# Explosion-proof four-wheel chassis

## Who needs it, and why
Refineries and gas sites want instruments, not people, on patrol where gas may collect. They need a battery-driven four-wheel carrier that can work among explosive gas. Each customer brings other instruments, so every chassis is built to order.

## Goals
- Carry 100 kg on top; the top bears 2000 N.
- Take the instruments' frame on eight M8 screws, ±100 mm across and ±50 and ±150 mm along, and eight armoured cables with M16 × 1.5 glands.
- Drive at 4 km/h, climb a 20° slope loaded and hold there unpowered, and cross 50 mm sills.
- Turn round on a 1400 mm landing.
- Patrol 5.5 hours on a charge, at 48 V and a mean draw of 450 W.
- Charge by plug, or at the site's wireless dock (54 V, 14 A, pad centred 440 ± 10 mm above the floor).
- Stop on running into someone ahead, and by a stop button.
- Let the battery be changed without disturbing other wiring.
- Let a dead vehicle be towed with its explosion-proof enclosure shut.
- Offer fixings for a body shell, which some customers add.

## Constraints
- Gas group IIC, temperature class T4, IEC 60079-1; 15 bar proof pressure; IP66.
- At most 1150 mm long, 650 wide and 600 high without instruments, to pass gates and pipe runs.
- At most 280 kg empty, for the service van's tail lift.
- 60 a year.
- Works cost of €18,000 each.
- The maker is a plate-welding and machining shop. It will pay for two dedicated moulds or patterns at most, and has no furnace that takes a whole chassis.

---

## What the site asks of wheels and walls

I size at the limits: 280 kg plus 100 kg is 380 kg, or 932 N on each wheel if shared evenly. With a 160 mm wheel radius, each wheel needs:

- 20° slope: 380 × 9.81 × sin 20° × 0.16 / 4 = 51 N·m.
- Turning on the spot: no more than the tyre can grip. At a friction of 1.0 that is 932 × 0.16 = 149 N·m.
- 50 mm sill: the axle stands 116 mm behind the edge, so 932 × 0.116 = 108 N·m.

The walls must bear 15 bar in the state in which welding leaves them, since the hull can't be heat-treated afterwards.

## Keeping the explosion inside

1. **One flameproof hull holds all four motors.** Certified motors at the wheels would each need a gland and an exposed cable. Inside, ordinary servos serve the price, and of the drive only four shafts cross the walls.

2. **The sides drive at different speeds to steer.** Steered wheels need swing room and more moving joints. The farthest corner is 616 mm from the centre, so the chassis turns within 1.23 m. The price is tyre scrub.

3. **The hull is welded from 5083-H116 plate.** A cast hull would use up a pattern and need a large foundry; milling it from solid would waste most of the block. The floor is 25.4 mm thick. Taken as a strip clamped between the corner bars, 258 mm apart, it sees 1.5 × 258² / (2 × 25.4²) = 77 MPa. Past the bars' ends a 298 mm strip would see 103 MPa, less what the end walls take. A 19 mm floor would see 137 and 184 MPa, and by the handbook 5083-H116 still bears about 155 MPa beside a weld. Walls are 19 mm; 6061, at about 110 MPa, would leave them no margin. The boxes are milled from 6061: the rear one's widest wall sees 1.5 × 264² / (2 × 28²) = 67 MPa, and the side ones' no more. The hull is 336 mm wide below, which leaves room for the hubs, and 400 mm above for the electrics.

4. **The lid is solid, 50 mm thick over its spigot.** Stiffness decides, because a bulging lid opens its own flame path. At 30 mm it would bulge 4.6 times as far (50³/30³). Thirty-six M8 screws at 15 kN give 540 kN, against 296 kN from 15 bar over the 501 mm deck seal. They run through the turret ring into the deck and clamp both joints.

5. **The turret ring is a sand casting.** It lifts the lid so that its spigot clears the electrics. Cut from plate, a ring of about 9 kg would start as a 55 kg square, so the price aim earns it one of the two tools.

## Getting torque out and keeping flame in

6. **Motors lie lengthwise behind right-angle reducers.** A motor with brake and encoder is 164 mm long. Two across the hull need 328 mm before any gearing, and there are 298 mm. Lengthwise, the four fit with 6 mm between the sides and 16 mm end to end.

7. **The ratio is 40:1.** A 2.4 N·m motor gives 96 N·m before losses, 90 N·m rated at the wheel. The reducer allows 176 N·m at peak, above the 149 N·m for turning. At 3000 rpm the wheel turns at 75 rpm, or 4.5 km/h. The 3.2 N·m spring brake holds 128 N·m. Two 6 mm dowels carry each reducer's reaction: 176 / 0.07 = 2.5 kN each.

8. **A hollow spindle carries the wheel; the shaft only turns it.** A shaft that also bore the weight would bend inside its flame gap. The C45 spindle bolts to a thick axle pad with six M8 screws. Under the inner bearing, three times the static load plus a full side slip gives (3 × 932 × 47 + 932 × 160) / 4400 mm³ = 64 MPa. The two angular contact bearings sit back to back, their middle only 27 mm inboard of the tyre's.

9. **The shaft's flame path is a bronze bush 42 mm long.** The nominal gap is 0.26 mm on the diameter; the standard allows 0.3 mm on a 40 mm path. The 42CrMo4 shaft sees 112 MPa at 176 N·m, counting only the 20 mm circle left beside its keyway.

10. **The wheel key can be drawn from outside.** With the hub cap off, an M3 thread in the key's end pulls it and the wheel rolls free of its brake. The hull stays shut.

11. **Tyres are solid, of natural rubber bonded to an aluminium rim.** Their mould is the second tool. A raised crown on the rim holds the rubber sideways and leaves 24 mm at the tread. A rubber strap, which must be ordered in a conductive grade, earths the hull to the floor.

## Reaching the battery and the customer's cables

12. **The battery goes in through a round neck at the front.** Through the top, a 25 kg lid and the equipment plate would have to come off first. The neck's 252 mm bore passes the 170 × 136 mm battery, which slides along a sheet channel, plugs itself in and takes two screws.

13. **Payload cables enter boxes between the wheels.** Eight M16 glands sit on their end faces. The cables rise through windows in the deck to terminals under the lid, so a new instrument set leaves the drive wiring alone.

14. **A rear box holds the isolator, reset button and both charging entries.** The wireless receiver stands on a bracket behind it, centred at 437 mm.

15. **Stop button and front safety edge act through a safety relay.** It drops the contactor and the drives' torque without the processor, and the brakes close.

16. **Tapped pads and lugs are welded on for the shell.** Most are sawn from stock bar, which needs no tooling.

## Making it

- Hull plates: laser- or plasma-cut, floor and sides bevelled, then MIG-welded. Cover seats and axle pads are finished after welding, so distortion is cut away.
- Covers and lid: milled, each spigot and its joint face in one set-up.
- Spindles, hubs, shafts, sleeves and rims: turned.
- Hood and battery slide: laser-cut and bent 5052 sheet.
- Bought: motors, reducers, bearings, battery, drives, safety units, glands and switches.

## Assembly and service

1. Weld, machine, proof-test and coat the hull.
2. Lower in the gearmotors; dowel and bolt them to the axle pads.
3. Fit spindles, hubs, shafts and drive sleeves from outside.
4. Fit tray, battery slide and drives, then every entry, then the equipment plate. Motor leads rise through edged slots in the tray; isolator, button and safety-edge leads are clipped to the plate.
5. Slide in the battery, test and grease the flame paths. Close the rear cover, fit the charging bracket behind it, then close turret, lid and front cover.
6. Fit hood, bumper, charging receiver and wheels.

To change the battery, only the bumper and front cover come off.

## Check against the brief

- **100 kg, 2000 N on top:** met; 15 bar already loads the lid with 271 kN.
- **Payload screws and glands:** met, eight M8 at ±100 mm across and ±50 and ±150 mm along, and eight M16 × 1.5. Connecting all eight cables: met, as each side has a twelve-way strip, three terminals to each of its four cables. Six terminals would be too few for two cores each.
- **4 km/h:** met by the drive, 4.5 km/h at rated motor speed; missed with the front edge as drawn, which yields less than 18 mm where stopping takes at least 73 mm (1.11² / (2 × 8.4)). If a deeper one can't allow 4 km/h, the buyer must be asked.
- **20° slope:** met, 51 of 90 N·m; holding, 51 of 128 N·m.
- **50 mm sills:** 64 mm clear under the axle pads, and 108 of 176 N·m; grip to be tested.
- **1400 mm landing:** met, 1.23 m, or 1.26 m if a deeper edge takes all the length that is left (2 × √(290² + 561²)). Long turning can exceed the 90 N·m rating, so how long the motors bear it has to be worked out and set in the drivers.
- **5.5 hours:** 48 × 52 / 450 = 5.5 h, with no reserve, so an aged battery misses it; one of more ampere-hours that passes the neck has to be found, and tested.
- **Charging:** socket fitted, and dock height met at 437 mm on new tyres, which may lose 7 mm by squash and wear before they must be changed. Whether 54 V, less the drop of two blocking diodes, fills the battery is to be tested.
- **Stop on contact:** missed. The edge is as wide as the vehicle, 580 mm, and its bar stands 10 mm ahead of the tyres; one that fitted between them would leave their fronts bare. It hangs 100 mm above the floor, so a foot can still get under it; a guard ahead of each tyre must be added. From 4.5 km/h the brakes need at least 94 mm (1.26² / (2 × 8.4)), and the edge yields less than 18 mm. A deeper edge has to be worked out, clear of the foot of a 20° slope and yielding further than the stopping distance measured loaded and downhill, delays included. Only 82 mm of length is left for it, so the speed must be held to one from which it stops in time, even if that is below 4 km/h.
- **Stop button:** fitted; stopping distance to be tested.
- **Battery change:** met. Led straight through the bumper's arm, the safety edge's lead would have to be unplugged. Instead it leaves the arm by a slot and runs along behind the bar, 270 mm in all, so the bumper is set down still plugged in. On the floor, 40 mm ahead and 100 mm to the left, that takes √(130² + 92² + 82²) = 179 mm.
- **Towing:** the wheels roll free with the hull shut, once their keys are drawn. A fixing for a rigid towing bar isn't in the model yet and is needed, as the freed wheels have no brakes.
- **Shell fixings:** met, 16 pads and four lugs.
- **15 bar:** to be tested. I estimate about 110 MPa in the walls, against 155 MPa for 5083-H116 beside a weld.
- **IIC, T4, IP66:** to be tested. I estimate that the lid joint opens 0.14 mm at its inner edge at 10 bar.
- **Size:** met, 1068 × 580 × 539 mm; a deeper edge may bring the length to 1150 mm.
- **280 kg:** to be weighed. I aimed at 230 kg; the parts add up to about 255 kg, which leaves 25 kg for weld metal, cables and all that must still be added.
- **Two tools:** met, tyre mould and turret pattern.
- **€18,000:** not costed, which must be done before release; the plate hull, cast ring and ordinary servos serve it.
- **60 a year:** not shown; the shop's hours for more than one chassis a week are still to be reckoned.

There is no suspension, so on uneven ground a wheel can lift and the others take its load. On the 20° slope two diagonal wheels may then need 102 N·m each, above their 90 N·m rating; the motors' heating must be worked out for that too.

I have yet to draw the deeper edge, the tyre guards and the towing fixing into the model that follows, and it must not be released without them.

design.py (build123d, millimetres) builds the pieces and their assembly, and ends with product, the parts list, where each made piece names the folder of its shop programs. Its other words: bodies: what moves as one, the first standing still; joins: how the copies of a body hold; joints: a tree, each at 0 in the pose drawn; couples: gears, screws, belts and cables; rolls: how it runs on the floor; cables: drawn only; order: each copy with the way it comes from, and how far; show: about six seconds of the product at work; along: threaded on before the wire is fixed; carries: the load of its use; yearly: how many are made in a year; spec: the ratings, loads, sizes and flows of such a product; drives: what moves each axis; tools: tool points with their payload; tolerances: datums, sizes and fits that matter, by piece. Part 1 of 4:

FILE: design.py
"""Flameproof four-wheel chassis: a welded aluminium hull on four servo-driven solid wheels. The front faces -y."""
import math

from build123d import *


# ---------------------------------------------------------------- running gear
WHEELBASE, TRACK = 520, 500
TYRE_D, TYRE_W, TYRE_EDGE = 320, 80, 9
AXLE_Z = TYRE_D / 2
RATIO, RATED_TORQUE, PEAK_TORQUE = 40, 90, 176  # N m at the wheel
# name, side (-1 is the robot's right), end (-1 is the front), angle at which the wheel stands
CORNERS = [("front right", -1, -1, 9), ("front left", 1, -1, 50), ("rear left", 1, 1, 50), ("rear right", -1, 1, 9)]
SIDES = (-1, 1)

# ---------------------------------------------------------------- fasteners and seals
PITCH = {3: 0.5, 4: 0.7, 5: 0.8, 6: 1, 8: 1.25, 12: 1.75}  # ISO coarse threads
FINE = 1.5  # pitch of all cable entries
CLEAR = {3: 3.4, 4: 4.5, 5: 5.5, 6: 6.6, 8: 9, 12: 13}
CAP_HEAD = {3: (5.5, 2.5), 4: (7, 3), 5: (8.5, 4), 6: (10, 5), 8: (13, 6)}  # ISO 4762: head, key
COUNTERBORE = {4: (8, 4.5), 6: (11, 6.5), 8: (15, 8.5)}  # diameter, depth
SUNK_KEY = {4: 2.5, 5: 3, 6: 4, 8: 5}  # ISO 10642
SUNK_HEAD = 2.24  # times the thread
CORD, GROOVE_W, GROOVE_DEEP = 3, 4, 2.3  # static O-rings
FLAME_GAP = 0.1  # on the diameter of the covers' spigots, IEC 60079-1 group IIC
FLAME_PLACE = 0.025  # plus or minus, on each side of the rear cover's spigot and of its seat
PILOT_GAP = 0.04
LEAD_IN, EDGE = 1, 0.5
SEAL_WASHER = 1.5  # under every threaded entry
# depths of the blind threads
LABEL_THREAD, STRIP_THREAD, AXLE_PAD_THREAD, CAP_THREAD, SHALLOW_THREAD, SIDE_PAD_THREAD, HANDLE_THREAD = 7, 6, 7, 8, 9, 10, 10
PLATE_THREAD, COVER_THREAD, BUSHING_THREAD, SPINDLE_THREAD, SHAFT_THREAD, LID_THREAD, DECK_THREAD = 12, 14, 17, 18, 18, 20, 21
EARTH_THREAD = 11  # IEC 60079-1 wants 3 of the hull's wall behind the drill's point
PAYLOAD_THREAD = 16  # a DIN 580 M8 lifting eye seats on its collar

# ---------------------------------------------------------------- hull
PROOF_BAR = 15  # 1.5 times the explosion pressure of group IIC
FLOOR, WALL, END_WALL, ROOF = 25.4, 19.05, 19.05, 9.53  # stock plate that bears the proof pressure as welded
ROOT_FACE = 3  # what a weld bevel leaves of a plate's edge
FRONT, REAR = -350, 367
BOTTOM, KNEE_Z, DECK_UNDER = 83, 256, 428
LOWER, UPPER = 168, 200  # half widths below and above the ledge
LEDGE_Z = KNEE_Z + UPPER - LOWER
FLOOR_Z, ROOF_Z = BOTTOM + FLOOR, DECK_UNDER + ROOF
FRONT_IN, REAR_IN, LOWER_IN = FRONT + END_WALL, REAR - END_WALL, LOWER - WALL
GUSSET, GUSSET_Y, GUSSET_X = 25.4, -195, 165
BEVEL_Z = DECK_UNDER - GUSSET
BEVEL = ROOF_Z - BEVEL_Z
SIDE_WINDOW, SIDE_WINDOW_Z, WINDOW_R = (200, 80), 365, 12
RAIL, RAIL_L, RAIL_TOP = 20, 370, 202  # tray rails
CORNER_BAR_H = 40  # takes the bending off the floor's seams
TIE, TIE_Y, TIE_TOP = 20, 193, 388  # cross ties hold the upper sides together and carry the equipment plate

DECK_R, DECK_T = 290, 31
DECK_Z = DECK_UNDER + DECK_T
DECK_SEAT_R, DECK_SEAT_DEEP, DECK_GROOVE_R = 236, 16, 250.5
HATCH_R, HATCH_X = 231, 165
DECK_WINDOW_X, DECK_WINDOW_L, DECK_WINDOW_R = 203, 160, 6  # payload cables come up from the side boxes here
STRIP_X, STRIP_SCREWS = 184, (-54, 54)  # their terminals lie on the deck, beside the windows
SPIGOT = 15  # with the flat face up to the O-ring, a flame path over 25 long
TURRET_R, TURRET_H, TURRET_FLANGE, TURRET_FILLET = 270, 46, 13, 2.3
TURRET_BORE_R, TURRET_GROOVE_R = 230, 240
TURRET_SCREWS, TURRET_SCREW_R = 12, 280  # they keep the turret on while the lid is off
LID_Z, LID_T = DECK_Z + TURRET_H, 16
LID_SPIGOT = 34  # solid, so that the lid stays flat enough in an explosion for its flame path
LID_SCREWS, LID_SCREW_R = 36, 260  # they run through the turret into the deck, and clamp both joints
PAYLOAD_HOLES = [(x, y) for x in (-100, 100) for y in (-150, -50, 50, 150)]  # blind M8

BOX_X, BOX_HALF, BOX_UNDER = 270, 126, 303  # side boxes
BOX_H, BOX_WALL, BOX_END, BOX_CORNER = DECK_UNDER - BOX_UNDER, 12, 14, 9  # walls
GLAND_X, GLAND_Z, GLAND_BOSS_D, GLAND_BOSS_H = 240, (388, 338), (36, 29), 10
ENTRY, ENTRY_WAY = 16, 18  # M16 x 1.5 cable entries

COVER_Z, COVER_R, COVER_T = 261, 156, 17
COVER_FIELD_R, COVER_FIELD_H = 127, 2
COVER_SCREWS, COVER_SCREW_R = 10, 146
HANDLE_R, HANDLE_ANGLE = 81, 62
NECK_H = 21
NECK_TAIL_R, NECK_TAIL, NECK_BORE_R, NECK_GROOVE_R = 140, 14, 126, 139
COVER_SPIGOT, COVER_POCKET_R, COVER_POCKET_DEEP = 18, 112, 8

REAR_BOX_W, REAR_BOX_L = 320, 99
REAR_BOX_H, REAR_BOX_Z, REAR_BOX_WALL, REAR_BOX_LAND = 202, 301, 28, 12
REAR_WINDOW = (REAR_BOX_W - 2 * REAR_BOX_WALL, REAR_BOX_H - 2 * REAR_BOX_WALL)
REAR_SEAL = tuple(v + 2 * REAR_BOX_LAND for v in REAR_WINDOW)
REAR_COVER_T, REAR_COVER_RIM, REAR_COVER_POCKET, REAR_SCREW_EDGE = 16, 12, 5, 8
REAR_SCREWS = [(x, s * (REAR_BOX_H / 2 - REAR_SCREW_EDGE)) for x in (-120, -60, 0, 60, 120) for s in SIDES] \
    + [(s * (REAR_BOX_W / 2 - REAR_SCREW_EDGE), y) for y in (-60, 0, 60) for s in SIDES]
REAR_JACKING = [(x, s * (REAR_BOX_H / 2 - REAR_SCREW_EDGE)) for x in (-145, 145) for s in SIDES]
RESET_AT, SOCKET_AT, SWITCH_ENTRY = (404, 352), (432, 330), 20  # y, z on the box's right side; M20 x 1.5
CHARGER_ENTRY = (60, 417)  # x, y on its top
STOP_Y, STOP_ENTRY, STOP_WAY, STOP_BOSS = 322, 30, 33, (44, 20)  # upright in the middle of the rear roof
ISOLATOR_AT, ISOLATOR_D, ISOLATOR_SCREWS, ISOLATOR_GROOVE_R = (-60, 412), 56, 56, 32.5  # x, y on the rear box's top
ISOLATOR_SEAT, ISOLATOR_SEAT_R, ISOLATOR_SEAT_DEEP = 74, 9, 1
EARTH_AT = (-110, 110)

# seats of the outer shell, which is an option
PAD_T, PAD_HOLES = 7.94, 36
SHORT_PAD, LONG_PAD = (49, 17), (60, 16)
SIDE_PAD, SIDE_PAD_Y, SIDE_PAD_Z = (86, 52, 17), 259, 376
SIDE_PAD_HOLES = [(x, y) for x in (-35, 35) for y in (-18, -11, 11, 18)]
LUG, LUG_T, LUG_H, LUG_HOLE = 25.4, 6.35, 49, 16
LOW_PAD_Z, UNDER_PAD_R, UNDER_PAD_ANGLE, REAR_PAD_Y = 170, 276, 35, 343
AERIAL_X, AERIAL_Y, AERIAL_BOSS = (-166, -116, 116, 166), 332, (30, 20)
LABEL, LABEL_AT, LABEL_HOLES = (110, 82, 0.91), (76, 143), (100, 71)

HOOD_W, HOOD_UNDER, HOOD_REAR, HOOD_T = 128, 450, -235, 2.28
HOOD_TAB, HOOD_TAB_X, HOOD_LIP, HOOD_SCREW_Y, HOOD_KEY_HOLE = (26, 28), 51, 11, -331, 8
HOOD_POST = (24, 24, HOOD_UNDER - ROOF_Z)
HOOD_RISE, HOOD_FLANGE = 16, 33  # its rear leg stands on the lid
HOOD_TOP = LID_Z + LID_T + HOOD_RISE + HOOD_T
HOOD_SCREWS = [(x, -218) for x in (-43, 43)]
BREATHER_Y, BREATHER_D = -317, 50

BUMPER_X, BUMPER_Z, BUMPER_FLANGE_D, BUMPER_SCREWS = 130, 114, 64, 36
BUMPER_BOSS_H, BUMPER_FLANGE_T, BUMPER_ARM_D, BUMPER_ARM_L = 12, 8, 24, 68  # the bar passes ahead of the tyres
BUMPER_SLOT = (8, 56)  # width, length; the safety edge's lead leaves the arm here
BAR, BAR_L = 25, 580
BAR_Y = FRONT - BUMPER_BOSS_H - BUMPER_ARM_L
EDGE_H, EDGE_RAIL, EDGE_DEEP = 28, 6, 24
EDGE_SCREWS, EDGE_WAY, EDGE_ENTRY, EDGE_ENTRY_ROOM = (-265, -175, -60, 60, 175, 265), 12, 12, 24
EDGE_LEAD_X, EDGE_LEAD_Y = -100, BAR_Y + 25  # where the lead enters the bar, and where it runs behind it

ARM_X, ARM_T, ARM_TOP, ARM_TIP_H, ARM_ROOT_H = 175, 6.35, 410, 26, 50
ARM_END, ARM_TAPER_Y, ARM_HOLE, ARM_CORNER = 557, 480, (446, 390, 8), 3
FOOT_X, FOOT_UNDER, FOOT_STEP_Z = (173, 199), 338, 388  # the inner edge clears the rear box's fillet weld
FOOT_SCREW_X, FOOT_SCREW_Z = 191, (368, 381)  # a driver passes over the reset button
BEAM_T, DOCK_STOP, DOCK_STOP_X = 19, (12, 22, 14), 175
CHARGER, CHARGER_CAP_AT = (280, 106, 22), (-106, 460)
CHARGER_SCREWS, CHARGER_OUTLET_Z = (-120, -40, 40, 120), 455

# ---------------------------------------------------------------- wheel drive; stations count outward from the centre plane
AXLE_PAD, AXLE_PAD_R, AXLE_PAD_HOLES, PAD_FACE = 192, 4, 172, 180
PAD_BACK, PAD_WEB, PAD_LAND_D = 148, 6.5, 84  # the reducer sits on a raised land
PAD_BOSS = -WHEELBASE / 2 - FRONT_IN  # half width of the part that lies in the side plate
PAD_BOSS_H = AXLE_Z - BOTTOM + PAD_BOSS
SPINDLE_SPIGOT_D, SPINDLE_SPIGOT, SPINDLE_GROOVE_R = 90, 25, 54  # flame path: 23.5 of spigot and 6.5 of flat
SPINDLE_FLANGE_D, SPINDLE_FLANGE_T, SPINDLE_SCREWS, SPINDLE_SCREW_R = 140, 10, 6, 62.5
SPINDLE_RECESS_D, SPINDLE_RECESS, SPINDLE_BORE, SPINDLE_END = 82, 7, 33, 255
# IEC 60079-1 group IIC allows a shaft 0.3 on a path of 40; with every pilot at its limit the shaft still runs free
BUSH_D, BUSH_BORE, BUSH_L, BUSH_PRESS, BUSH_CLOSURE, SHAFT_GAP = 38, 32, 42, 0.08, 0.03, 0.26
SHAFT_SEAL_OD, SHAFT_SEAL_W = 47, 7  # DIN 3760
SHAFT_SEAL_AT = PAD_FACE - SPINDLE_SPIGOT + SPINDLE_RECESS
BUSH_AT = SHAFT_SEAL_AT + SHAFT_SEAL_W
SEAL_D, SEAL_OD, SEAL_W = 50, 72, 8  # DIN 3760
BEARING_D, BEARING_OD, BEARING_W, INNER_RING_D, OUTER_RING_D = 45, 75, 16, 55, 66  # a matched pair of 7009, back to back
HUB_BORE, HUB_FIT = BEARING_OD - 0.03, [-0.009, 0.021]  # N7; retaining compound keeps the outer rings tight in a hot hub, and shoulders hold them both ways
BEARING_AT, SPACER_W, INNER_SPACER_D, SHOULDER_D = 203, 8, 53, 68  # spacers ground to one width keep the pair's preload
OUTER_BEARING_AT = BEARING_AT + BEARING_W + SPACER_W
NUT_AT, NUT_D, NUT_W = OUTER_BEARING_AT + BEARING_W, 65, 10  # KM9, M45 x 1.5
RELIEF_W, RELIEF_DEEP = 3, 1.1
HUB_AT, HUB_D, HUB_FLANGE_AT, HUB_FLANGE_D, HUB_FACE = 192, 86, 222, 190, 245
HUB_HOLE_D, HUB_HOLE_R, HUB_HOLE_ANGLE, SLEEVE_SCREW_R = 20, 68, 17, 70
SLEEVE_FLANGE_D, SLEEVE_FLOOR, WEB_AT = 160, 256, 252
SLEEVE_D, SLEEVE_END, CAP_D, CAP_T, CAP_SCREWS, CAP_SCREW_R = 74, 287, 55, 6, 6, 21
SHAFT_AT, SHAFT_IN_D, SHAFT_IN_L, SHAFT_OUT_D = 114, 24, 42, 28
SHAFT_END = SLEEVE_END - CAP_T - 0.5
KEY_W, KEY_H, KEY_SEAT, KEY_HUB = 8, 7, 4, 3.3  # DIN 6885
INNER_KEY, OUTER_KEY = (134, 36), (269.5, 22)  # middle, length
KEY_PULL = (3, 8)  # thread and depth in the wheel key's end
KEYWAYS = [(*INNER_KEY, SHAFT_IN_D), (OUTER_KEY[0], OUTER_KEY[1] + KEY_W, SHAFT_OUT_D)]  # the square-ended key's way runs out at the shaft's end
RIM_AT, RIM_D, RIM_MOUTH_D, RIM_LIP = (TRACK - TYRE_W) / 2, 224, 210, 4
CROWN_D, SIDE_SKIN = 272, 8  # the rim rises inside the tyre, keys it sideways and keeps the rubber thin enough to cure
WEB_FACE, DISH_D, DISH_FILLET, BACK_DISH_D = 264, 184, 10, 200
WHEEL_BOLT_R, WASHER_T = 50, 2.5

REDUCER, REDUCER_L, REDUCER_PILOT, REDUCER_SCREW_R, REDUCER_REACH = 80, 145, (60, 3), 35, 88  # size 80
DOWEL, DOWEL_IN = (6, 22), 8.5  # two carry each reducer's torque into its pad, and the spindle shuts them in
MOTOR_AXIS = REDUCER_L - REDUCER / 2  # behind the reducer's face
MOTOR, MOTOR_PILOT, MOTOR_SCREW_R, MOTOR_SHAFT, MOTOR_FLANGE_T = 80, (70, 3), 45, (19, 35), 8  # 80 frame
STATOR_L, BRAKE_L, ENCODER_L = 98, 38, 28
PLUG_AT, PLUG_OUT, PLUG_UP, SOCKET_H = (114, 150), 16, 30, 4  # power and encoder sockets
POWER_PLUG, ENCODER_PLUG = (28, 22, 17), (20, 14, 14)  # shell, insert, gland

TRAY, TRAY_SLOT, TRAY_SLOT_R = (292, 350, 6.35), (18, 160), 8
TRAY_Z = RAIL_TOP + TRAY[2]
TRAY_SCREWS = [(s * (LOWER_IN - RAIL / 2), y) for s in SIDES for y in (-160, 160)]
RISER_X = PAD_BACK - MOTOR_AXIS + MOTOR / 2 + PLUG_OUT  # the motor leads come up here
BATTERY, BATTERY_EDGE, BATTERY_EAR = (170, 520, 136), 6, 4
SLIDE_T, SLIDE_BEND, SLIDE_W, SLIDE_H = 3.04, 4, BATTERY[0] + 2, 28  # the channel that the battery slides in
SLIDE_END, SLIDE_END_W, SLIDE_END_H = 265, 160, 64  # its end wall; ramp and end are as wide as each other
RAMP_Y, RAMP_L, RAMP_ANGLE = -318, 24, 15
SLIDE_SCREWS = [(x, y) for x in (-60, 60) for y in (-150, 0, 150)]
BATTERY_Z, SLIDE_LUG, SLIDE_LUG_Z = TRAY_Z + SLIDE_T, 20, 15  # heights from here on count from the battery's underside
SLIDE_LUG_X = SLIDE_W / 2 + SLIDE_T + SLIDE_LUG / 2
GUIDE_PINS, GUIDE_PIN, GUIDE_HOLE = [(x, 49) for x in (-50, 50)], (10, 26), 10.5
DRAWER_AT, DRAWER, DRAWER_PLUG, DRAWER_SCREWS = (30, 24), (90, 30, 24), (56, 16, 20), (-38, 38)  # the battery's connector
DRAWER_WINDOW = (DRAWER_PLUG[0] + 4, DRAWER_PLUG[1] + 4)
DRIVER, DRIVER_X, DRIVER_SCREW_Y, DRIVER_FOOT_T, DRIVER_PLUG_H = (36, 250, 128), 127, 134, 6, 14
DRIVER_DC_Y, DRIVER_ENCODER_Y, DRIVER_BUS_Y, DRIVER_MOTOR_Y, DRIVER_MOTOR_PLUG = 14, 52, -80, 112, (30, 24, 26)
PANEL_W, PANEL_R, PANEL_T = 320, 227, 6.35  # equipment plate
PANEL_Z = TIE_TOP + PANEL_T
PANEL_SCREWS = [(x, e * TIE_Y) for x in (-90, 90) for e in SIDES]
PANEL_WINDOW, PANEL_WINDOWS = (40, 130), [(s * DRIVER_X, -35) for s in SIDES]
HOLDER, HOLDER_STUD, HOLDER_SCREW, LUG_Z = (28, 100, 14), 26, 44, 23
CONTACTOR, CONTACTOR_STUD, CONTACTOR_SCREW = (44, 56, 44), 40, 29
CONVERTER, CONVERTER_SCREW, RADIO, RADIO_SCREW, FOOT_T = (64, 84, 28), 39, (44, 64, 22), 39, 4
SAFETY_RELAY, SAFETY_RELAY_SCREW, BARRIER, BARRIER_SCREW = (45, 80, 58), 47, (24, 90, 58), 52
DIODES, DIODES_SCREW, DIODE_BLOCK = (44, 60, 22), 37, (36, 40, 14)
BRANCH_FUSE, BRANCH_FUSE_SCREW = (14, 18, 42), -17
FUSE_AT, BAR_AT, CONTACTOR_AT, CONVERTER_AT, RADIO_AT = (-18, 150), (35, 80), (-76, 80), (112, 85), (75, -163)
SAFETY_RELAY_AT, BARRIER_AT, DIODES_AT, BRANCH_FUSE_AT, CHARGE_FUSE_AT = (-135, 105), (-75, -172), (-12, 80), (-104, 135), (-44, 120)
UNIT_SCREWS = [(x + s * r, y) for (x, y), r in ((FUSE_AT, HOLDER_SCREW), (CONTACTOR_AT, CONTACTOR_SCREW), (CONVERTER_AT, CONVERTER_SCREW), (RADIO_AT, RADIO_SCREW),
                                                (BARRIER_AT, BARRIER_SCREW)) for s in SIDES] \
    + [(x, y + s * r) for (x, y), r in ((BAR_AT, HOLDER_SCREW), (SAFETY_RELAY_AT, SAFETY_RELAY_SCREW), (DIODES_AT, DIODES_SCREW)) for s in SIDES] \
    + [(x, y + BRANCH_FUSE_SCREW) for x, y in (BRANCH_FUSE_AT, CHARGE_FUSE_AT)]
EDGING = 1.5  # rubber strip round the openings that leads pass
# P-clips on the equipment plate: the lead's diameter, its x and y
CLIPS = {"isolator in": (8, FUSE_AT[0] - HOLDER_STUD, 206), "isolator out": (8, CONTACTOR_AT[0], 206), "stop": (4, -123, 180), "reset": (4, -99, 180), "edge": (4, 0, -206)}
CLIP_W, CLIP_T, CLIP_LINER, CLIP_LEGS = 12, 0.8, 1.5, 1.8
CLIP_SIZES = {8: (12.5, 4.7, 281), 4: (11, 3.2, 268)}  # to the screw; straight rubber and its angle round the loop
CLIP_SCREWS = [(x + CLIP_SIZES[d][0], y) for d, x, y in CLIPS.values()]
BOARD, BOARD_AT, BOARD_R, STANDOFF = (150, 100, 1.6), (0, -85), 3, 8
BOARD_HOLES = [(x, y) for x in (-70, 0, 70) for y in (-45, 45)]
BOARD_Z = PANEL_Z + STANDOFF
# the board's headers: where the mouth lies on its edge
HEADERS = {"safety": (-45, 50), "battery": (16, 50), "supply": (54, 50), "radio": (18, -50),
           "right drive": (-75, -12), "left drive": (75, -12), "right payload": (-75, 22), "left payload": (75, 22)}

UP, DOWN = (Align.CENTER, Align.CENTER, Align.MIN), (Align.CENTER, Align.CENTER, Align.MAX)


# ================================================================ features that many pieces share
def polar(radius, angle):
    return radius * math.cos(math.radians(angle)), radius * math.sin(math.radians(angle))


def circle_of(radius, count, start=0):
    return [polar(radius, start + k * 360 / count) for k in range(count)]


def square_of(width, height=None):
    return [(x * width / 2, y * (height or width) / 2) for x in SIDES for y in SIDES]


def on(z, points):
    """Places on a face that looks up."""
    return Locations(*[(x, y, z) for x, y in points])


def facing(way, points):
    """Places on a face that looks along way."""
    return Locations(*[Plane(origin=p, z_dir=way).location for p in points])


def drill_depth(d, depth, pitch=None):
    """A blind hole is drilled three pitches past its thread."""
    return depth + 3 * (pitch or PITCH[d])


def bore(d, depth):
    Cylinder(d / 2, depth, align=DOWN, mode=Mode.SUBTRACT)


def tapped(d, depth):
    """A blind thread, with the tap drill's hole and point under it."""
    core, deep = (d - PITCH[d]) / 2, drill_depth(d, depth)
    bore(d, depth)
    bore(2 * core, deep)
    with Locations((0, 0, -deep)):
        Cone(0, core, core * math.tan(math.radians(20)), align=DOWN, mode=Mode.SUBTRACT)


def counterbored(d, through):
    bore(CLEAR[d], through)
    bore(*COUNTERBORE[d])


def countersunk(d, through):
    bore(CLEAR[d], through)
    Cone(0, SUNK_HEAD * d / 2, SUNK_HEAD * d / 2, align=DOWN, mode=Mode.SUBTRACT)


def section(*points):
    """Half section for a revolve about z, from (diameter, z) corners."""
    with BuildSketch(Plane.XZ) as half:
        with BuildLine():
            Polyline(*[(d / 2, z) for d, z in points], close=True)
        make_face()
    return half.sketch


def rims(part, d, z):
    """The round edges of that diameter at that height."""
    return [e for e in part.edges().filter_by(GeomType.CIRCLE) if abs(2 * e.radius - d) < 1e-3 and abs(e.arc_center.Z - z) < 1e-3]


def break_mouths(part, z, *diameters):
    """Breaks the edges of those holes in the face at that height."""
    chamfer([edge for d in diameters for edge in rims(part, d, z)], EDGE)


def groove(radius, z):
    """O-ring groove in a face that looks up."""
    with BuildSketch(Plane.XY.offset(z)) as track:
        Circle(radius + GROOVE_W / 2)
        Circle(radius - GROOVE_W / 2, mode=Mode.SUBTRACT)
    extrude(track.sketch, amount=-GROOVE_DEEP, mode=Mode.SUBTRACT)


def hexagon(flats, z=0):
    with BuildSketch(Plane.XY.offset(z)) as outline:
        RegularPolygon(flats / 2, 6, major_radius=False)
    return outline.sketch


def mirrored_outline(half):
    return half + [(-x, y) for x, y in reversed(half)]


# ================================================================ hull weldment
def make_floor():
    """z = 0 is its inner face; the seams are welded from underneath."""
    with BuildPart() as floor:
        Box(2 * LOWER_IN, REAR_IN - FRONT_IN, FLOOR, align=UP)
        chamfer(floor.faces().sort_by(Axis.Z)[-1].edges(), FLOOR - ROOT_FACE)  # weld bevels
    return floor.part


def lower_side():
    """x runs rearward, y is the height above the hull's underside, z = 0 is the outer face."""
    with BuildPart() as side:
        with Locations((FRONT_IN, 0, 0)):
            Box(REAR_IN - FRONT_IN, KNEE_Z - BOTTOM, WALL, align=Align.MIN)
        chamfer(side.faces().sort_by(Axis.Z)[-1].edges().sort_by(Axis.Y)[-1], WALL - ROOT_FACE)  # weld bevel
        chamfer(side.faces().sort_by(Axis.Z)[0].edges().sort_by(Axis.Y)[0], EDGE)
        with on(0, [(s * WHEELBASE / 2, 0) for s in SIDES]):  # notches for the axle pads
            Box(2 * PAD_BOSS, 2 * PAD_BOSS_H, WALL, align=UP, mode=Mode.SUBTRACT)
    return side.part


def other_hand(plate):
    with BuildPart() as twin:
        mirror(plate, about=Plane.YZ)
    return twin.part


def make_left_lower_side():
    return other_hand(lower_side())


LABEL_SCREWS = [(LABEL_AT[0] + y, LABEL_AT[1] + z) for y, z in square_of(*LABEL_HOLES)]


def make_right_lower_side():
    plate = lower_side()
    with BuildPart() as side:
        add(plate)
        with facing((0, 0, -1), [(y, z - BOTTOM, 0) for y, z in LABEL_SCREWS]):
            tapped(3, LABEL_THREAD)
    return side.part


LEDGE_SECTION = [(0, 0), (WALL, 0), (UPPER - LOWER_IN, LEDGE_Z - KNEE_Z), (0, LEDGE_Z - KNEE_Z)]


def make_ledge():
    with BuildPart() as ledge:
        with BuildSketch():
            Polygon(*LEDGE_SECTION, align=None)
        extrude(amount=(REAR_IN - FRONT_IN) / 2, both=True)
    return ledge.part


def make_right_upper_side():
    """x runs rearward, y is the height above the ledge, z = 0 is the outer face."""
    with BuildPart() as side:
        with BuildSketch():
            top, step = DECK_UNDER - LEDGE_Z, BEVEL_Z - LEDGE_Z
            Polygon((FRONT_IN, 0), (REAR_IN, 0), (REAR_IN, top), (GUSSET_Y, top), (GUSSET_Y, step), (FRONT_IN, step), align=None)
        extrude(amount=ROOT_FACE)
        extrude(side.faces().sort_by(Axis.Z)[-1], amount=WALL - ROOT_FACE, taper=45)  # weld bevels
        with BuildSketch():
            with Locations((0, SIDE_WINDOW_Z - LEDGE_Z)):
                RectangleRounded(*SIDE_WINDOW, WINDOW_R)
        extrude(amount=WALL, mode=Mode.SUBTRACT)
    return side.part


def make_left_upper_side():
    return other_hand(make_right_upper_side())


WALL_OUTLINE = [(LOWER, BOTTOM), (LOWER, KNEE_Z), (UPPER, LEDGE_Z)]
FRONT_OUTLINE, REAR_OUTLINE = mirrored_outline(WALL_OUTLINE + [(UPPER, BEVEL_Z), (UPPER - BEVEL, ROOF_Z)]), mirrored_outline(WALL_OUTLINE + [(UPPER, ROOF_Z)])


def make_front_wall():
    with BuildPart() as wall:
        with BuildSketch():
            Polygon(*FRONT_OUTLINE, align=None)
            with Locations((0, COVER_Z)):
                Circle(NECK_TAIL_R, mode=Mode.SUBTRACT)
        extrude(amount=END_WALL)
        chamfer(wall.faces().sort_by(Axis.Z)[-1].outer_wire().edges(), EDGE)
        with on(END_WALL, [(BUMPER_X, BUMPER_Z)]):  # entry for the safety edge's lead
            bore(EDGE_ENTRY, BUSHING_THREAD)
            bore(EDGE_ENTRY - FINE, END_WALL)
    return wall.part


FOOT_SCREWS = [(s * FOOT_SCREW_X, z) for s in SIDES for z in FOOT_SCREW_Z]


def make_rear_wall():
    with BuildPart() as wall:
        with BuildSketch():
            Polygon(*REAR_OUTLINE, align=None)
            with Locations((0, REAR_BOX_Z)):
                RectangleRounded(*REAR_WINDOW, WINDOW_R, mode=Mode.SUBTRACT)
        extrude(amount=END_WALL)
        chamfer(wall.faces().sort_by(Axis.Z)[0].outer_wire().edges(), EDGE)
        with facing((0, 0, -1), [(x, z, 0) for x, z in FOOT_SCREWS]):
            tapped(6, PLATE_THREAD)
        with facing((0, 0, -1), [(*EARTH_AT, 0)]):
            tapped(6, EARTH_THREAD)
    return wall.part


def make_brow():
    with BuildPart() as brow:
        with BuildSketch(Plane.XZ):
            Polygon(*mirrored_outline([(UPPER, 0), (UPPER - BEVEL, BEVEL)]), align=None)
        extrude(amount=-FRONT_IN)
        Cylinder(DECK_R, BEVEL, align=UP, mode=Mode.SUBTRACT)
        with on(BEVEL, [(0, BREATHER_Y)]):
            bore(ENTRY, BEVEL)
    return brow.part


def make_deck_gusset():
    with BuildPart() as gusset:
        with BuildSketch():
            Circle(DECK_R)
            with Locations((GUSSET_X, GUSSET_Y)):
                Rectangle(UPPER - GUSSET_X, DECK_R, align=(Align.MIN, Align.MAX), mode=Mode.INTERSECT)
        extrude(amount=GUSSET)
    return gusset.part


def make_rear_roof():
    with BuildPart() as roof:
        with BuildSketch():
            Rectangle(2 * UPPER, REAR_IN, align=(Align.CENTER, Align.MIN))
            Circle(DECK_R, mode=Mode.SUBTRACT)
            with Locations(*[(x, AERIAL_Y) for x in AERIAL_X]):
                Circle(ENTRY_WAY / 2, mode=Mode.SUBTRACT)
            with Locations((0, STOP_Y)):
                Circle(STOP_WAY / 2, mode=Mode.SUBTRACT)
        extrude(amount=ROOF)
        chamfer(roof.faces().sort_by(Axis.Z)[-1].edges().filter_by(Axis.Y), EDGE)
    return roof.part


TURRET_HOLES, TURRET_JACKING = circle_of(TURRET_SCREW_R, TURRET_SCREWS, 180 / TURRET_SCREWS), circle_of(TURRET_SCREW_R, 4)
LID_HOLES, LID_JACKING = circle_of(LID_SCREW_R, LID_SCREWS, 180 / LID_SCREWS), circle_of(LID_SCREW_R, 4)
STRIP_HOLES = [(s * STRIP_X, y) for s in SIDES for y in STRIP_SCREWS]


def make_deck():
    with BuildPart() as deck:
        Cylinder(DECK_R, DECK_T, align=UP)
        with on(DECK_T, [(0, 0)]):
            bore(2 * DECK_SEAT_R, DECK_SEAT_DEEP)
        chamfer(rims(deck, 2 * DECK_SEAT_R, DECK_T) + rims(deck, 2 * DECK_R, DECK_T) + rims(deck, 2 * DECK_R, 0), EDGE)
        with BuildSketch() as hatch:
            Circle(HATCH_R)
            Rectangle(2 * HATCH_X, 2 * DECK_R, mode=Mode.INTERSECT)
            fillet([v for v in hatch.vertices() if abs(v.X) > 1], WINDOW_R)
        extrude(amount=DECK_T, mode=Mode.SUBTRACT)
        with BuildSketch() as windows:
            Circle(HATCH_R)
            Rectangle(2 * DECK_R, DECK_WINDOW_L, mode=Mode.INTERSECT)
            Rectangle(2 * DECK_WINDOW_X, 2 * DECK_R, mode=Mode.SUBTRACT)
            fillet([v for v in windows.vertices() if abs(v.Y) > 1], DECK_WINDOW_R)
        extrude(amount=DECK_T, mode=Mode.SUBTRACT)
        groove(DECK_GROOVE_R, DECK_T)
        with on(DECK_T, TURRET_HOLES):
            tapped(6, DECK_THREAD)
        with on(DECK_T, LID_HOLES):
            tapped(8, LID_THREAD)
        with on(DECK_T - DECK_SEAT_DEEP, STRIP_HOLES):
            tapped(4, STRIP_THREAD)
    return deck.part


def make_side_box():
    """x runs along the hull, y up from its underside, z outward from the hull's side."""
    with BuildPart() as box:
        Box(2 * BOX_HALF, BOX_H, BOX_X - UPPER, align=(Align.CENTER, Align.MIN, Align.MIN))
        with Locations((0, 0, -UPPER)):  # its corners follow the deck
            Cylinder(DECK_R, 2 * BOX_H, rotation=(90, 0, 0), mode=Mode.INTERSECT)
        with BuildSketch():
            with Locations((0, BOX_WALL + BOX_H)):
                RectangleRounded(2 * (BOX_HALF - BOX_END), 2 * BOX_H, BOX_CORNER)
        extrude(amount=BOX_X - UPPER - BOX_WALL, mode=Mode.SUBTRACT)
        for s in SIDES:
            with facing((s, 0, 0), [(s * BOX_HALF, z - BOX_UNDER, GLAND_X - UPPER) for z in GLAND_Z]):
                bore(ENTRY_WAY, BOX_END)
    return box.part


def boss(d, height, entry_d=ENTRY):
    """Round boss with a cable entry's thread."""
    with BuildPart() as ring:
        Cylinder(d / 2, height, align=UP)
        chamfer(rims(ring, d, height), EDGE)
        Hole(entry_d / 2)
    return ring.part


def make_upper_gland_boss():
    return boss(GLAND_BOSS_D[0], GLAND_BOSS_H)


def make_lower_gland_boss():
    return boss(GLAND_BOSS_D[1], GLAND_BOSS_H)


def make_aerial_boss():
    return boss(*AERIAL_BOSS)


def make_stop_boss():
    return boss(*STOP_BOSS, STOP_ENTRY)


COVER_HOLES = circle_of(COVER_SCREW_R, COVER_SCREWS, 90)


def make_neck():
    with BuildPart() as neck:
        Cylinder(COVER_R, NECK_H, align=UP)
        Cylinder(NECK_TAIL_R, NECK_TAIL, align=DOWN)
        Hole(NECK_BORE_R)
        chamfer(rims(neck, 2 * COVER_R, NECK_H), LEAD_IN)
        chamfer(rims(neck, 2 * NECK_BORE_R, NECK_H), EDGE)
        groove(NECK_GROOVE_R, NECK_H)
        with on(NECK_H, COVER_HOLES):
            tapped(6, COVER_THREAD)
    return neck.part


def make_rear_box():
    """z runs rearward from the rear wall, y is up, x points to the robot's right."""
    with BuildPart() as box:
        with BuildSketch():
            Rectangle(REAR_BOX_W, REAR_BOX_H)
            RectangleRounded(*REAR_WINDOW, WINDOW_R, mode=Mode.SUBTRACT)
        extrude(amount=REAR_BOX_L)
        corners = [e for e in box.edges().filter_by(Axis.Z) if abs(e.center().X) > REAR_BOX_W / 2 - EDGE]
        chamfer(box.faces().sort_by(Axis.Z)[-1].edges() + corners, EDGE)
        with BuildSketch(Plane.XY.offset(REAR_BOX_L)):
            RectangleRounded(*(v + GROOVE_W for v in REAR_SEAL), WINDOW_R + REAR_BOX_LAND + GROOVE_W / 2)
            RectangleRounded(*(v - GROOVE_W for v in REAR_SEAL), WINDOW_R + REAR_BOX_LAND - GROOVE_W / 2, mode=Mode.SUBTRACT)
        extrude(amount=-GROOVE_DEEP, mode=Mode.SUBTRACT)
        with on(REAR_BOX_L, REAR_SCREWS):
            tapped(6, COVER_THREAD)
        with facing((1, 0, 0), [(REAR_BOX_W / 2, z - REAR_BOX_Z, y - REAR) for y, z in (RESET_AT, SOCKET_AT)]):
            bore(SWITCH_ENTRY, REAR_BOX_WALL)
        with facing((0, 1, 0), [(-CHARGER_ENTRY[0], REAR_BOX_H / 2, CHARGER_ENTRY[1] - REAR)]):
            bore(ENTRY, REAR_BOX_WALL)
        seat = Plane((-ISOLATOR_AT[0], REAR_BOX_H / 2 - ISOLATOR_SEAT_DEEP, ISOLATOR_AT[1] - REAR), x_dir=(1, 0, 0), z_dir=(0, 1, 0))
        with BuildSketch(seat):
            RectangleRounded(ISOLATOR_SEAT, ISOLATOR_SEAT, ISOLATOR_SEAT_R)
        extrude(amount=ISOLATOR_SEAT_DEEP, mode=Mode.SUBTRACT)
        with BuildSketch(seat):
            Circle(ISOLATOR_GROOVE_R + GROOVE_W / 2)
            Circle(ISOLATOR_GROOVE_R - GROOVE_W / 2, mode=Mode.SUBTRACT)
        extrude(amount=-GROOVE_DEEP, mode=Mode.SUBTRACT)
        with Locations(seat):
            bore(ISOLATOR_D, REAR_BOX_WALL)
            with on(0, square_of(ISOLATOR_SCREWS)):
                tapped(5, PLATE_THREAD)
    return box.part


SPINDLE_HOLES, REDUCER_HOLES, DOWEL_HOLES = circle_of(SPINDLE_SCREW_R, SPINDLE_SCREWS), circle_of(REDUCER_SCREW_R, 4, 45), circle_of(REDUCER_SCREW_R, 2)


def make_axle_pad():
    """z = 0 is the face that takes the spindle; the reducer bolts to its back."""
    with BuildPart() as pad:
        with BuildSketch():
            RectangleRounded(AXLE_PAD, AXLE_PAD, AXLE_PAD_R)
        extrude(amount=LOWER - PAD_FACE)
        chamfer(pad.edges().filter_by(Plane.XY), EDGE)
        with Locations((0, BOTTOM - AXLE_Z, 0)):
            Box(2 * PAD_BOSS, PAD_BOSS_H, PAD_FACE - LOWER_IN, align=(Align.CENTER, Align.MIN, Align.MAX))
        Cylinder(PAD_LAND_D / 2, PAD_FACE - PAD_BACK, align=DOWN)
        bore(SPINDLE_SPIGOT_D, PAD_FACE - PAD_BACK - PAD_WEB)
        Hole(REDUCER_PILOT[0] / 2)
        chamfer(rims(pad, SPINDLE_SPIGOT_D, 0), EDGE)
        groove(SPINDLE_GROOVE_R, 0)
        with on(0, REDUCER_HOLES):
            Hole(CLEAR[6] / 2)
        with on(0, DOWEL_HOLES):
            Hole(DOWEL[0] / 2)
        with on(0, SPINDLE_HOLES):
            tapped(8, SPINDLE_THREAD)
        with on(0, square_of(AXLE_PAD_HOLES)):
            tapped(5, AXLE_PAD_THREAD)
        break_mouths(pad, 0, 5)
    return pad.part


def make_tray_rail():
    with BuildPart() as rail:
        Box(RAIL, RAIL_L, RAIL, align=DOWN)
        with on(0, [(0, y) for x, y in TRAY_SCREWS if x > 0]):
            tapped(6, PLATE_THREAD)
    return rail.part


def make_corner_bar():
    with BuildPart() as bar:
        Box(RAIL, RAIL_L, CORNER_BAR_H, align=UP)
    return bar.part


def make_cross_tie():
    with BuildPart() as tie:
        Box(2 * (UPPER - WALL), TIE, TIE, align=DOWN)
        with on(0, [(x, 0) for x, y in PANEL_SCREWS if y > 0]):
            tapped(5, PLATE_THREAD)
    return tie.part


def strip_pad(length, width):
    with BuildPart() as pad:
        Box(length, width, PAD_T, align=UP)
        with GridLocations(PAD_HOLES, 0, 2, 1):
            Hole(4 / 2)
    return pad.part


def make_short_pad():
    return strip_pad(*SHORT_PAD)


def make_long_pad():
    return strip_pad(*LONG_PAD)


def make_side_pad():
    with BuildPart() as pad:
        Box(*SIDE_PAD, align=UP)
        with on(SIDE_PAD[2], SIDE_PAD_HOLES):
            tapped(4, SIDE_PAD_THREAD)
    return pad.part


def make_corner_lug():
    """The outer corner lies on the z axis."""
    with BuildPart() as lug:
        with BuildSketch():
            Rectangle(LUG, LUG, align=Align.MIN)
            with Locations((LUG_T, LUG_T)):
                Rectangle(LUG, LUG, align=Align.MIN, mode=Mode.SUBTRACT)
        extrude(amount=LUG_H / 2, both=True)
        with facing((0, -1, 0), [(LUG_HOLE, 0, s * PAD_HOLES / 2) for s in SIDES]):
            bore(4, LUG_T)
        with facing((-1, 0, 0), [(0, LUG_HOLE, s * PAD_HOLES / 2) for s in SIDES]):
            bore(4, LUG_T)
    return lug.part


def make_hood_post():
    with BuildPart() as post:
        Box(*HOOD_POST, align=UP)
        Hole(5 / 2)
    return post.part


def make_bumper_boss():
    with BuildPart() as seat:
        Cylinder(BUMPER_FLANGE_D / 2, BUMPER_BOSS_H, align=UP)
        chamfer(rims(seat, BUMPER_FLANGE_D, BUMPER_BOSS_H), EDGE)
        Hole(EDGE_ENTRY_ROOM / 2)  # room for the line bushing and its socket spanner
        with on(0, square_of(BUMPER_SCREWS)):
            Hole(4 / 2)
    return seat.part


# ================================================================ covers
def make_turret():
    with BuildPart() as turret:
        Cylinder(DECK_R, TURRET_FLANGE, align=UP)
        Cylinder(TURRET_R, TURRET_H, align=UP)
        Cylinder(DECK_SEAT_R - FLAME_GAP / 2, SPIGOT, align=DOWN)
        Hole(TURRET_BORE_R)
        fillet(rims(turret, 2 * TURRET_R, TURRET_FLANGE), TURRET_FILLET)
        chamfer(rims(turret, 2 * DECK_SEAT_R - FLAME_GAP, -SPIGOT), LEAD_IN)
        chamfer(rims(turret, 2 * TURRET_BORE_R, TURRET_H) + rims(turret, 2 * TURRET_R, TURRET_H) + rims(turret, 2 * DECK_R, 0)
                + rims(turret, 2 * DECK_R, TURRET_FLANGE), EDGE)
        groove(TURRET_GROOVE_R, TURRET_H)
        with on(TURRET_FLANGE, TURRET_HOLES):
            counterbored(6, TURRET_FLANGE)
        with on(TURRET_FLANGE, TURRET_JACKING):  # threads for screws that push it off square
            bore(6, TURRET_FLANGE)
        break_mouths(turret, TURRET_FLANGE, COUNTERBORE[6][0], 6)
        with on(TURRET_H, LID_HOLES):
            bore(CLEAR[8], TURRET_H)
    return turret.part


def make_lid():
    with BuildPart() as lid:
        Cylinder(TURRET_R, LID_T, align=UP)
        Cylinder(TURRET_BORE_R - FLAME_GAP / 2, LID_SPIGOT, align=DOWN)
        chamfer(rims(lid, 2 * TURRET_BORE_R - FLAME_GAP, -LID_SPIGOT), LEAD_IN)
        chamfer(rims(lid, 2 * TURRET_R, 0) + rims(lid, 2 * TURRET_R, LID_T), EDGE)
        with on(LID_T, LID_HOLES):
            counterbored(8, LID_T)
        with on(LID_T, LID_JACKING):  # threads for screws that push it off square
            bore(8, LID_T)
        with on(LID_T, PAYLOAD_HOLES):  # they also take lifting eyes
            tapped(8, PAYLOAD_THREAD)
        with on(LID_T, HOOD_SCREWS):
            tapped(5, SHALLOW_THREAD)
        break_mouths(lid, LID_T, COUNTERBORE[8][0], 8)
    return lid.part


JACKING_HOLES, HANDLE_HOLES = circle_of(COVER_SCREW_R, 4, 45), circle_of(HANDLE_R, 2, HANDLE_ANGLE)


def make_front_cover():
    with BuildPart() as cover:
        top = COVER_T + COVER_FIELD_H
        Cylinder(COVER_R, COVER_T, align=UP)
        Cylinder(COVER_FIELD_R, top, align=UP)
        Cylinder(NECK_BORE_R - FLAME_GAP / 2, COVER_SPIGOT, align=DOWN)
        with facing((0, 0, -1), [(0, 0, -COVER_SPIGOT)]):
            bore(2 * COVER_POCKET_R, COVER_POCKET_DEEP)
        chamfer(rims(cover, 2 * NECK_BORE_R - FLAME_GAP, -COVER_SPIGOT) + rims(cover, 2 * COVER_R, 0) + rims(cover, 2 * COVER_R, COVER_T)
                + rims(cover, 2 * COVER_FIELD_R, top), LEAD_IN)
        with on(COVER_T, COVER_HOLES):
            counterbored(6, COVER_T)
        with on(COVER_T, JACKING_HOLES):
            bore(6, COVER_T)
        with on(top, HANDLE_HOLES):
            tapped(6, HANDLE_THREAD)
        break_mouths(cover, COVER_T, COUNTERBORE[6][0], 6)
        break_mouths(cover, top, 6)
    return cover.part


def make_rear_cover():
    with BuildPart() as cover:
        Box(REAR_BOX_W, REAR_BOX_H, REAR_COVER_T, align=UP)
        chamfer(cover.edges().filter_by(Plane.XY), EDGE)
        with BuildSketch():
            RectangleRounded(*(v - FLAME_GAP for v in REAR_WINDOW), WINDOW_R - FLAME_GAP / 2)
        extrude(amount=-COVER_SPIGOT)
        chamfer(cover.faces().sort_by(Axis.Z)[0].edges(), LEAD_IN)
        with BuildSketch(Plane.XY.offset(-COVER_SPIGOT)):
            RectangleRounded(*(v - 2 * REAR_COVER_RIM for v in REAR_WINDOW), WINDOW_R)
        extrude(amount=REAR_COVER_POCKET, mode=Mode.SUBTRACT)
        with on(REAR_COVER_T, REAR_SCREWS):
            counterbored(6, REAR_COVER_T)
        with on(REAR_COVER_T, REAR_JACKING):
            bore(6, REAR_COVER_T)
        break_mouths(cover, REAR_COVER_T, COUNTERBORE[6][0], 6)
    return cover.part


def make_hood():
    """y = 0 is its front face, z = 0 the underside of its tabs."""
    height, reach, seat = HOOD_TOP - HOOD_UNDER, HOOD_REAR - FRONT, LID_Z + LID_T - HOOD_UNDER
    outer = [(0, 0), (0, height), (reach, height), (reach - HOOD_T, seat)]
    inner = [(HOOD_T, HOOD_T), (HOOD_T, height - HOOD_T), (reach - HOOD_T, height - HOOD_T), (reach, seat + HOOD_T)]
    with BuildPart() as hood:
        with BuildSketch(Plane.YZ) as bent:
            Polygon((HOOD_TAB[1], 0), (HOOD_TAB[1], HOOD_T), *inner[:3], outer[3], (reach + HOOD_FLANGE, seat), (reach + HOOD_FLANGE, seat + HOOD_T), inner[3], *outer[2::-1], align=None)
            for corners, radius in ((outer, 2 * HOOD_T), (inner, HOOD_T)):
                fillet([v for v in bent.vertices() if any(math.dist((v.X, v.Y), c) < 1e-3 for c in corners)], radius)
        extrude(amount=HOOD_W / 2, both=True)
        with Locations((0, HOOD_LIP, 0)):  # room for the breather between the tabs
            Box(HOOD_W - 2 * HOOD_TAB[0], reach, HOOD_T, align=(Align.CENTER, Align.MIN, Align.MIN), mode=Mode.SUBTRACT)
        tabs = [(s * HOOD_TAB_X, HOOD_SCREW_Y - FRONT) for s in SIDES]
        with on(HOOD_T, tabs):
            bore(CLEAR[5], HOOD_T)
        with on(height, tabs):
            bore(HOOD_KEY_HOLE, HOOD_T)
        with on(seat + HOOD_T, [(x, y - FRONT) for x, y in HOOD_SCREWS]):
            bore(CLEAR[5], HOOD_T)
    return hood.part


def make_rating_plate():
    with BuildPart() as plate:
        with BuildSketch():
            RectangleRounded(*LABEL[:2], 2)
            with GridLocations(*LABEL_HOLES, 2, 2):
                Circle(CLEAR[3] / 2, mode=Mode.SUBTRACT)
        extrude(amount=LABEL[2])
    return plate.part


# ================================================================ bumper and charger bracket
def make_bumper_arm():
    with BuildPart() as arm:
        Cylinder(BUMPER_FLANGE_D / 2, BUMPER_FLANGE_T, align=UP)
        Cylinder(BUMPER_ARM_D / 2, BUMPER_ARM_L, align=UP)
        chamfer(rims(arm, BUMPER_FLANGE_D, BUMPER_FLANGE_T), EDGE)
        Hole(EDGE_WAY / 2)
        Box(BUMPER_FLANGE_D, *BUMPER_SLOT, align=(Align.MAX, Align.CENTER, Align.MIN), mode=Mode.SUBTRACT)
        with on(BUMPER_FLANGE_T, square_of(BUMPER_SCREWS)):
            countersunk(4, BUMPER_FLANGE_T)
    return arm.part


def make_bumper_bar():
    """z = 0 is its rear face."""
    with BuildPart() as bar:
        Box(BAR_L, BAR, BAR, align=UP)
        chamfer(bar.faces().sort_by(Axis.Z)[0].edges().filter_by(Axis.Y), EDGE)
        with facing((0, 0, -1), [(x, 0, 0) for x in EDGE_SCREWS]):
            counterbored(4, BAR)
        break_mouths(bar, 0, COUNTERBORE[4][0])
        with on(0, [(EDGE_LEAD_X, 0)]):
            Hole(EDGE_WAY / 2)
    return bar.part


def make_bracket_foot():
    """x across the hull, y the height above its lower edge."""
    with BuildPart() as foot:
        with BuildSketch():
            (inner, outer), step, top = FOOT_X, FOOT_STEP_Z - FOOT_UNDER, ARM_TOP - FOOT_UNDER
            Polygon((inner, 0), (outer, 0), (outer, step), (ARM_X + ARM_T, step), (ARM_X + ARM_T, top), (inner, top), align=None)
        extrude(amount=PAD_T)
        with on(0, [(FOOT_SCREW_X, z - FOOT_UNDER) for z in FOOT_SCREW_Z]):
            Hole(CLEAR[6] / 2)
    return foot.part

def make_bracket_arm():
    """x runs rearward from the foot, y = 0 is its top edge."""
    root = REAR + PAD_T
    with BuildPart() as arm:
        with BuildSketch() as outline:
            Polygon((0, 0), (0, -ARM_ROOT_H), (ARM_TAPER_Y - root, -ARM_TIP_H), (ARM_END - root, -ARM_TIP_H), (ARM_END - root, 0), align=None)
            chamfer(outline.vertices().group_by(Axis.X)[-1], ARM_CORNER)
            with Locations((ARM_HOLE[0] - root, ARM_HOLE[1] - ARM_TOP)):
                Circle(ARM_HOLE[2] / 2, mode=Mode.SUBTRACT)
        extrude(amount=ARM_T)
    return arm.part


def make_bracket_beam():
    """z = 0 is its front face."""
    with BuildPart() as beam:
        Box(2 * (ARM_X + ARM_T), ARM_TIP_H, BEAM_T, align=UP)
        chamfer(beam.faces().sort_by(Axis.Z)[-1].edges(), EDGE)
        with on(BEAM_T, [(x, 0) for x in CHARGER_SCREWS]):
            counterbored(6, BEAM_T)
        break_mouths(beam, BEAM_T, COUNTERBORE[6][0])
    return beam.part


def make_dock_stop():
    with BuildPart() as stop:
        Box(*DOCK_STOP, align=(Align.CENTER, Align.MIN, Align.MAX))
    return stop.part


# ================================================================ wheel drive
def make_spindle():
    """z = 0 is the flange's seat on the axle pad."""
    spigot, shoulder, nut, end = SPINDLE_SPIGOT_D - PILOT_GAP, BEARING_AT - PAD_FACE, NUT_AT - PAD_FACE, SPINDLE_END - PAD_FACE
    with BuildPart() as spindle:
        Cylinder(spigot / 2, SPINDLE_SPIGOT, align=DOWN)
        Cylinder(SPINDLE_FLANGE_D / 2, SPINDLE_FLANGE_T, align=UP)
        Cylinder(SEAL_D / 2, shoulder, align=UP)
        Cylinder(BEARING_D / 2, end, align=UP)
        relief = BEARING_D - 2 * RELIEF_DEEP
        revolve(section((relief, nut - RELIEF_W), (BEARING_D, nut - RELIEF_W), (BEARING_D, nut), (relief, nut)), Axis.Z, mode=Mode.SUBTRACT)
        Hole(SPINDLE_BORE / 2)
        with facing((0, 0, -1), [(0, 0, -SPINDLE_SPIGOT)]):
            bore(SPINDLE_RECESS_D, SPINDLE_RECESS)
            bore(SHAFT_SEAL_OD, SPINDLE_RECESS + SHAFT_SEAL_W)
            bore(BUSH_D, SPINDLE_RECESS + SHAFT_SEAL_W + BUSH_L)
        chamfer(rims(spindle, spigot, -SPINDLE_SPIGOT) + rims(spindle, BEARING_D, end) + rims(spindle, SPINDLE_FLANGE_D, SPINDLE_FLANGE_T), LEAD_IN)
        chamfer(rims(spindle, SEAL_D, shoulder) + rims(spindle, SHAFT_SEAL_OD, SHAFT_SEAL_AT - PAD_FACE) + rims(spindle, BUSH_D, BUSH_AT - PAD_FACE), EDGE)
        with on(0, SPINDLE_HOLES):
            Hole(CLEAR[8] / 2)
    return spindle.part


def ring(d, bore_d, length, edge):
    with BuildPart() as tube:
        Cylinder(d / 2, length, align=UP)
        Hole(bore_d / 2)
        chamfer(rims(tube, d, length) + rims(tube, bore_d, length), edge)
    return tube.part


def make_flame_bush():
    """Its bore is oversize, and closes as it is pressed in."""
    return ring(BUSH_D + BUSH_PRESS, BUSH_BORE + BUSH_CLOSURE, BUSH_L, EDGE)


def make_inner_spacer():
    return ring(INNER_SPACER_D, BEARING_D + FLAME_GAP, SPACER_W, EDGE)


def make_outer_spacer():
    return ring(HUB_BORE - FLAME_GAP, SHOULDER_D, SPACER_W, EDGE)


WHEEL_HOLES, SLEEVE_HOLES = circle_of(WHEEL_BOLT_R, 4), circle_of(SLEEVE_SCREW_R, 4, 45)
HUB_HOLES = circle_of(HUB_HOLE_R, 4, 45 - HUB_HOLE_ANGLE) + circle_of(HUB_HOLE_R, 4, 45 + HUB_HOLE_ANGLE)
CAP_HOLES = circle_of(CAP_SCREW_R, CAP_SCREWS, 30)


def make_hub():
    """z = 0 is its outer face."""
    back, flange = HUB_AT - HUB_FACE, HUB_FACE - HUB_FLANGE_AT
    with BuildPart() as hub:
        Cylinder(HUB_FLANGE_D / 2, flange, align=DOWN)
        Cylinder(HUB_D / 2, -back, align=DOWN)
        Hole(SHOULDER_D / 2)
        bore(HUB_BORE, HUB_FACE - BEARING_AT)
        with facing((0, 0, -1), [(0, 0, back)]):
            bore(SEAL_OD, SEAL_W + EDGE)
        chamfer(rims(hub, HUB_FLANGE_D, 0) + rims(hub, HUB_FLANGE_D, -flange) + rims(hub, HUB_D, back), LEAD_IN)
        chamfer(rims(hub, HUB_BORE, 0) + rims(hub, SEAL_OD, back), EDGE)
        for holes, d in ((WHEEL_HOLES, 12), (SLEEVE_HOLES, 6), (HUB_HOLES, HUB_HOLE_D)):
            with on(0, holes):
                bore(d, flange)
    return hub.part


def make_drive_sleeve():
    """z = 0 is the flange's seat on the hub; its spigot holds the bearings' outer rings."""
    flange, end, lip = WEB_AT - HUB_FACE, SLEEVE_END - HUB_FACE, HUB_FACE - NUT_AT
    nose, spigot = SLEEVE_D - FLAME_GAP, HUB_BORE - PILOT_GAP
    with BuildPart() as sleeve:
        Cylinder(SLEEVE_FLANGE_D / 2, flange, align=UP)
        Cylinder(nose / 2, end, align=UP)
        Cylinder(spigot / 2, lip, align=DOWN)
        Hole(SHAFT_OUT_D / 2)
        with facing((0, 0, -1), [(0, 0, -lip)]):
            bore(SHOULDER_D, SLEEVE_FLOOR - NUT_AT)
        with on(end, [(0, 0)]):
            bore(CAP_D, CAP_T)
        chamfer(rims(sleeve, nose, end), 2 * LEAD_IN)
        chamfer(rims(sleeve, spigot, -lip) + rims(sleeve, CAP_D, end) + rims(sleeve, SHAFT_OUT_D, SLEEVE_FLOOR - HUB_FACE), EDGE)
        Box(SHAFT_OUT_D / 2 + KEY_HUB, KEY_W, end, align=(Align.MIN, Align.CENTER, Align.MIN), mode=Mode.SUBTRACT)
        with on(flange, WHEEL_HOLES):
            bore(CLEAR[12], flange)
        with on(flange, SLEEVE_HOLES):
            countersunk(6, flange)
        with on(end - CAP_T, CAP_HOLES):
            tapped(4, CAP_THREAD)
    return sleeve.part


def make_hub_cap():
    with BuildPart() as cap:
        Cylinder(CAP_D / 2 - FLAME_GAP, CAP_T, align=UP)
        chamfer(rims(cap, CAP_D - 2 * FLAME_GAP, CAP_T), EDGE)
        with on(CAP_T, [(0, 0)]):
            countersunk(8, CAP_T)
        with on(CAP_T, CAP_HOLES):
            countersunk(4, CAP_T)
    return cap.part


SHAFT_STEPS = [(SHAFT_IN_D - PILOT_GAP / 2, SHAFT_IN_L), (BUSH_BORE - SHAFT_GAP, SLEEVE_FLOOR - SHAFT_AT), (SHAFT_OUT_D - PILOT_GAP / 2, SHAFT_END - SHAFT_AT)]


def make_drive_shaft():
    """z = 0 is the end in the reducer."""
    (inner, first), (middle, second), (outer, end) = SHAFT_STEPS
    with BuildPart() as shaft:
        revolve(section((0, 0), (inner, 0), (inner, first), (middle, first), (middle, second), (outer, second), (outer, end), (0, end)), Axis.Z)
        chamfer(rims(shaft, inner, 0) + rims(shaft, middle, first), LEAD_IN)
        chamfer(rims(shaft, outer, end), EDGE)
        for at, length, d in KEYWAYS:
            with BuildSketch(Plane.YZ.offset(d / 2 - KEY_SEAT)):
                with Locations((0, at - SHAFT_AT)):
                    SlotOverall(length, KEY_W, rotation=90)
            extrude(amount=KEY_H, mode=Mode.SUBTRACT)
        with on(end, [(0, 0)]):
            tapped(8, SHAFT_THREAD)
    return shaft.part


def make_wheel_key():
    """To tow the robot against its brakes, the hub caps come off and these keys are drawn by their threads."""
    with BuildPart() as key:
        Box(OUTER_KEY[1], KEY_W, KEY_H, align=UP)
        with facing((1, 0, 0), [(OUTER_KEY[1] / 2, 0, KEY_H / 2)]):
            tapped(*KEY_PULL)
    return key.part


def rim_section():
    """Half section of the rim; z = 0 is the wheel's inner side."""
    web, face = WEB_AT - RIM_AT, WEB_FACE - RIM_AT
    with BuildSketch(Plane.XZ) as half:
        corners = [(RIM_D, 0), (RIM_D, TYRE_W), (RIM_MOUTH_D, TYRE_W), (DISH_D, face), (SLEEVE_D, face), (SLEEVE_D, web), (BACK_DISH_D, web), (RIM_MOUTH_D, 0)]
        Polygon(*[(d / 2, z) for d, z in corners], align=None)
        for d, radius in ((RIM_MOUTH_D, RIM_LIP), (DISH_D, DISH_FILLET), (BACK_DISH_D, RIM_LIP)):
            fillet([v for v in half.vertices() if abs(v.X - d / 2) < 1e-3], radius)
    return half.sketch
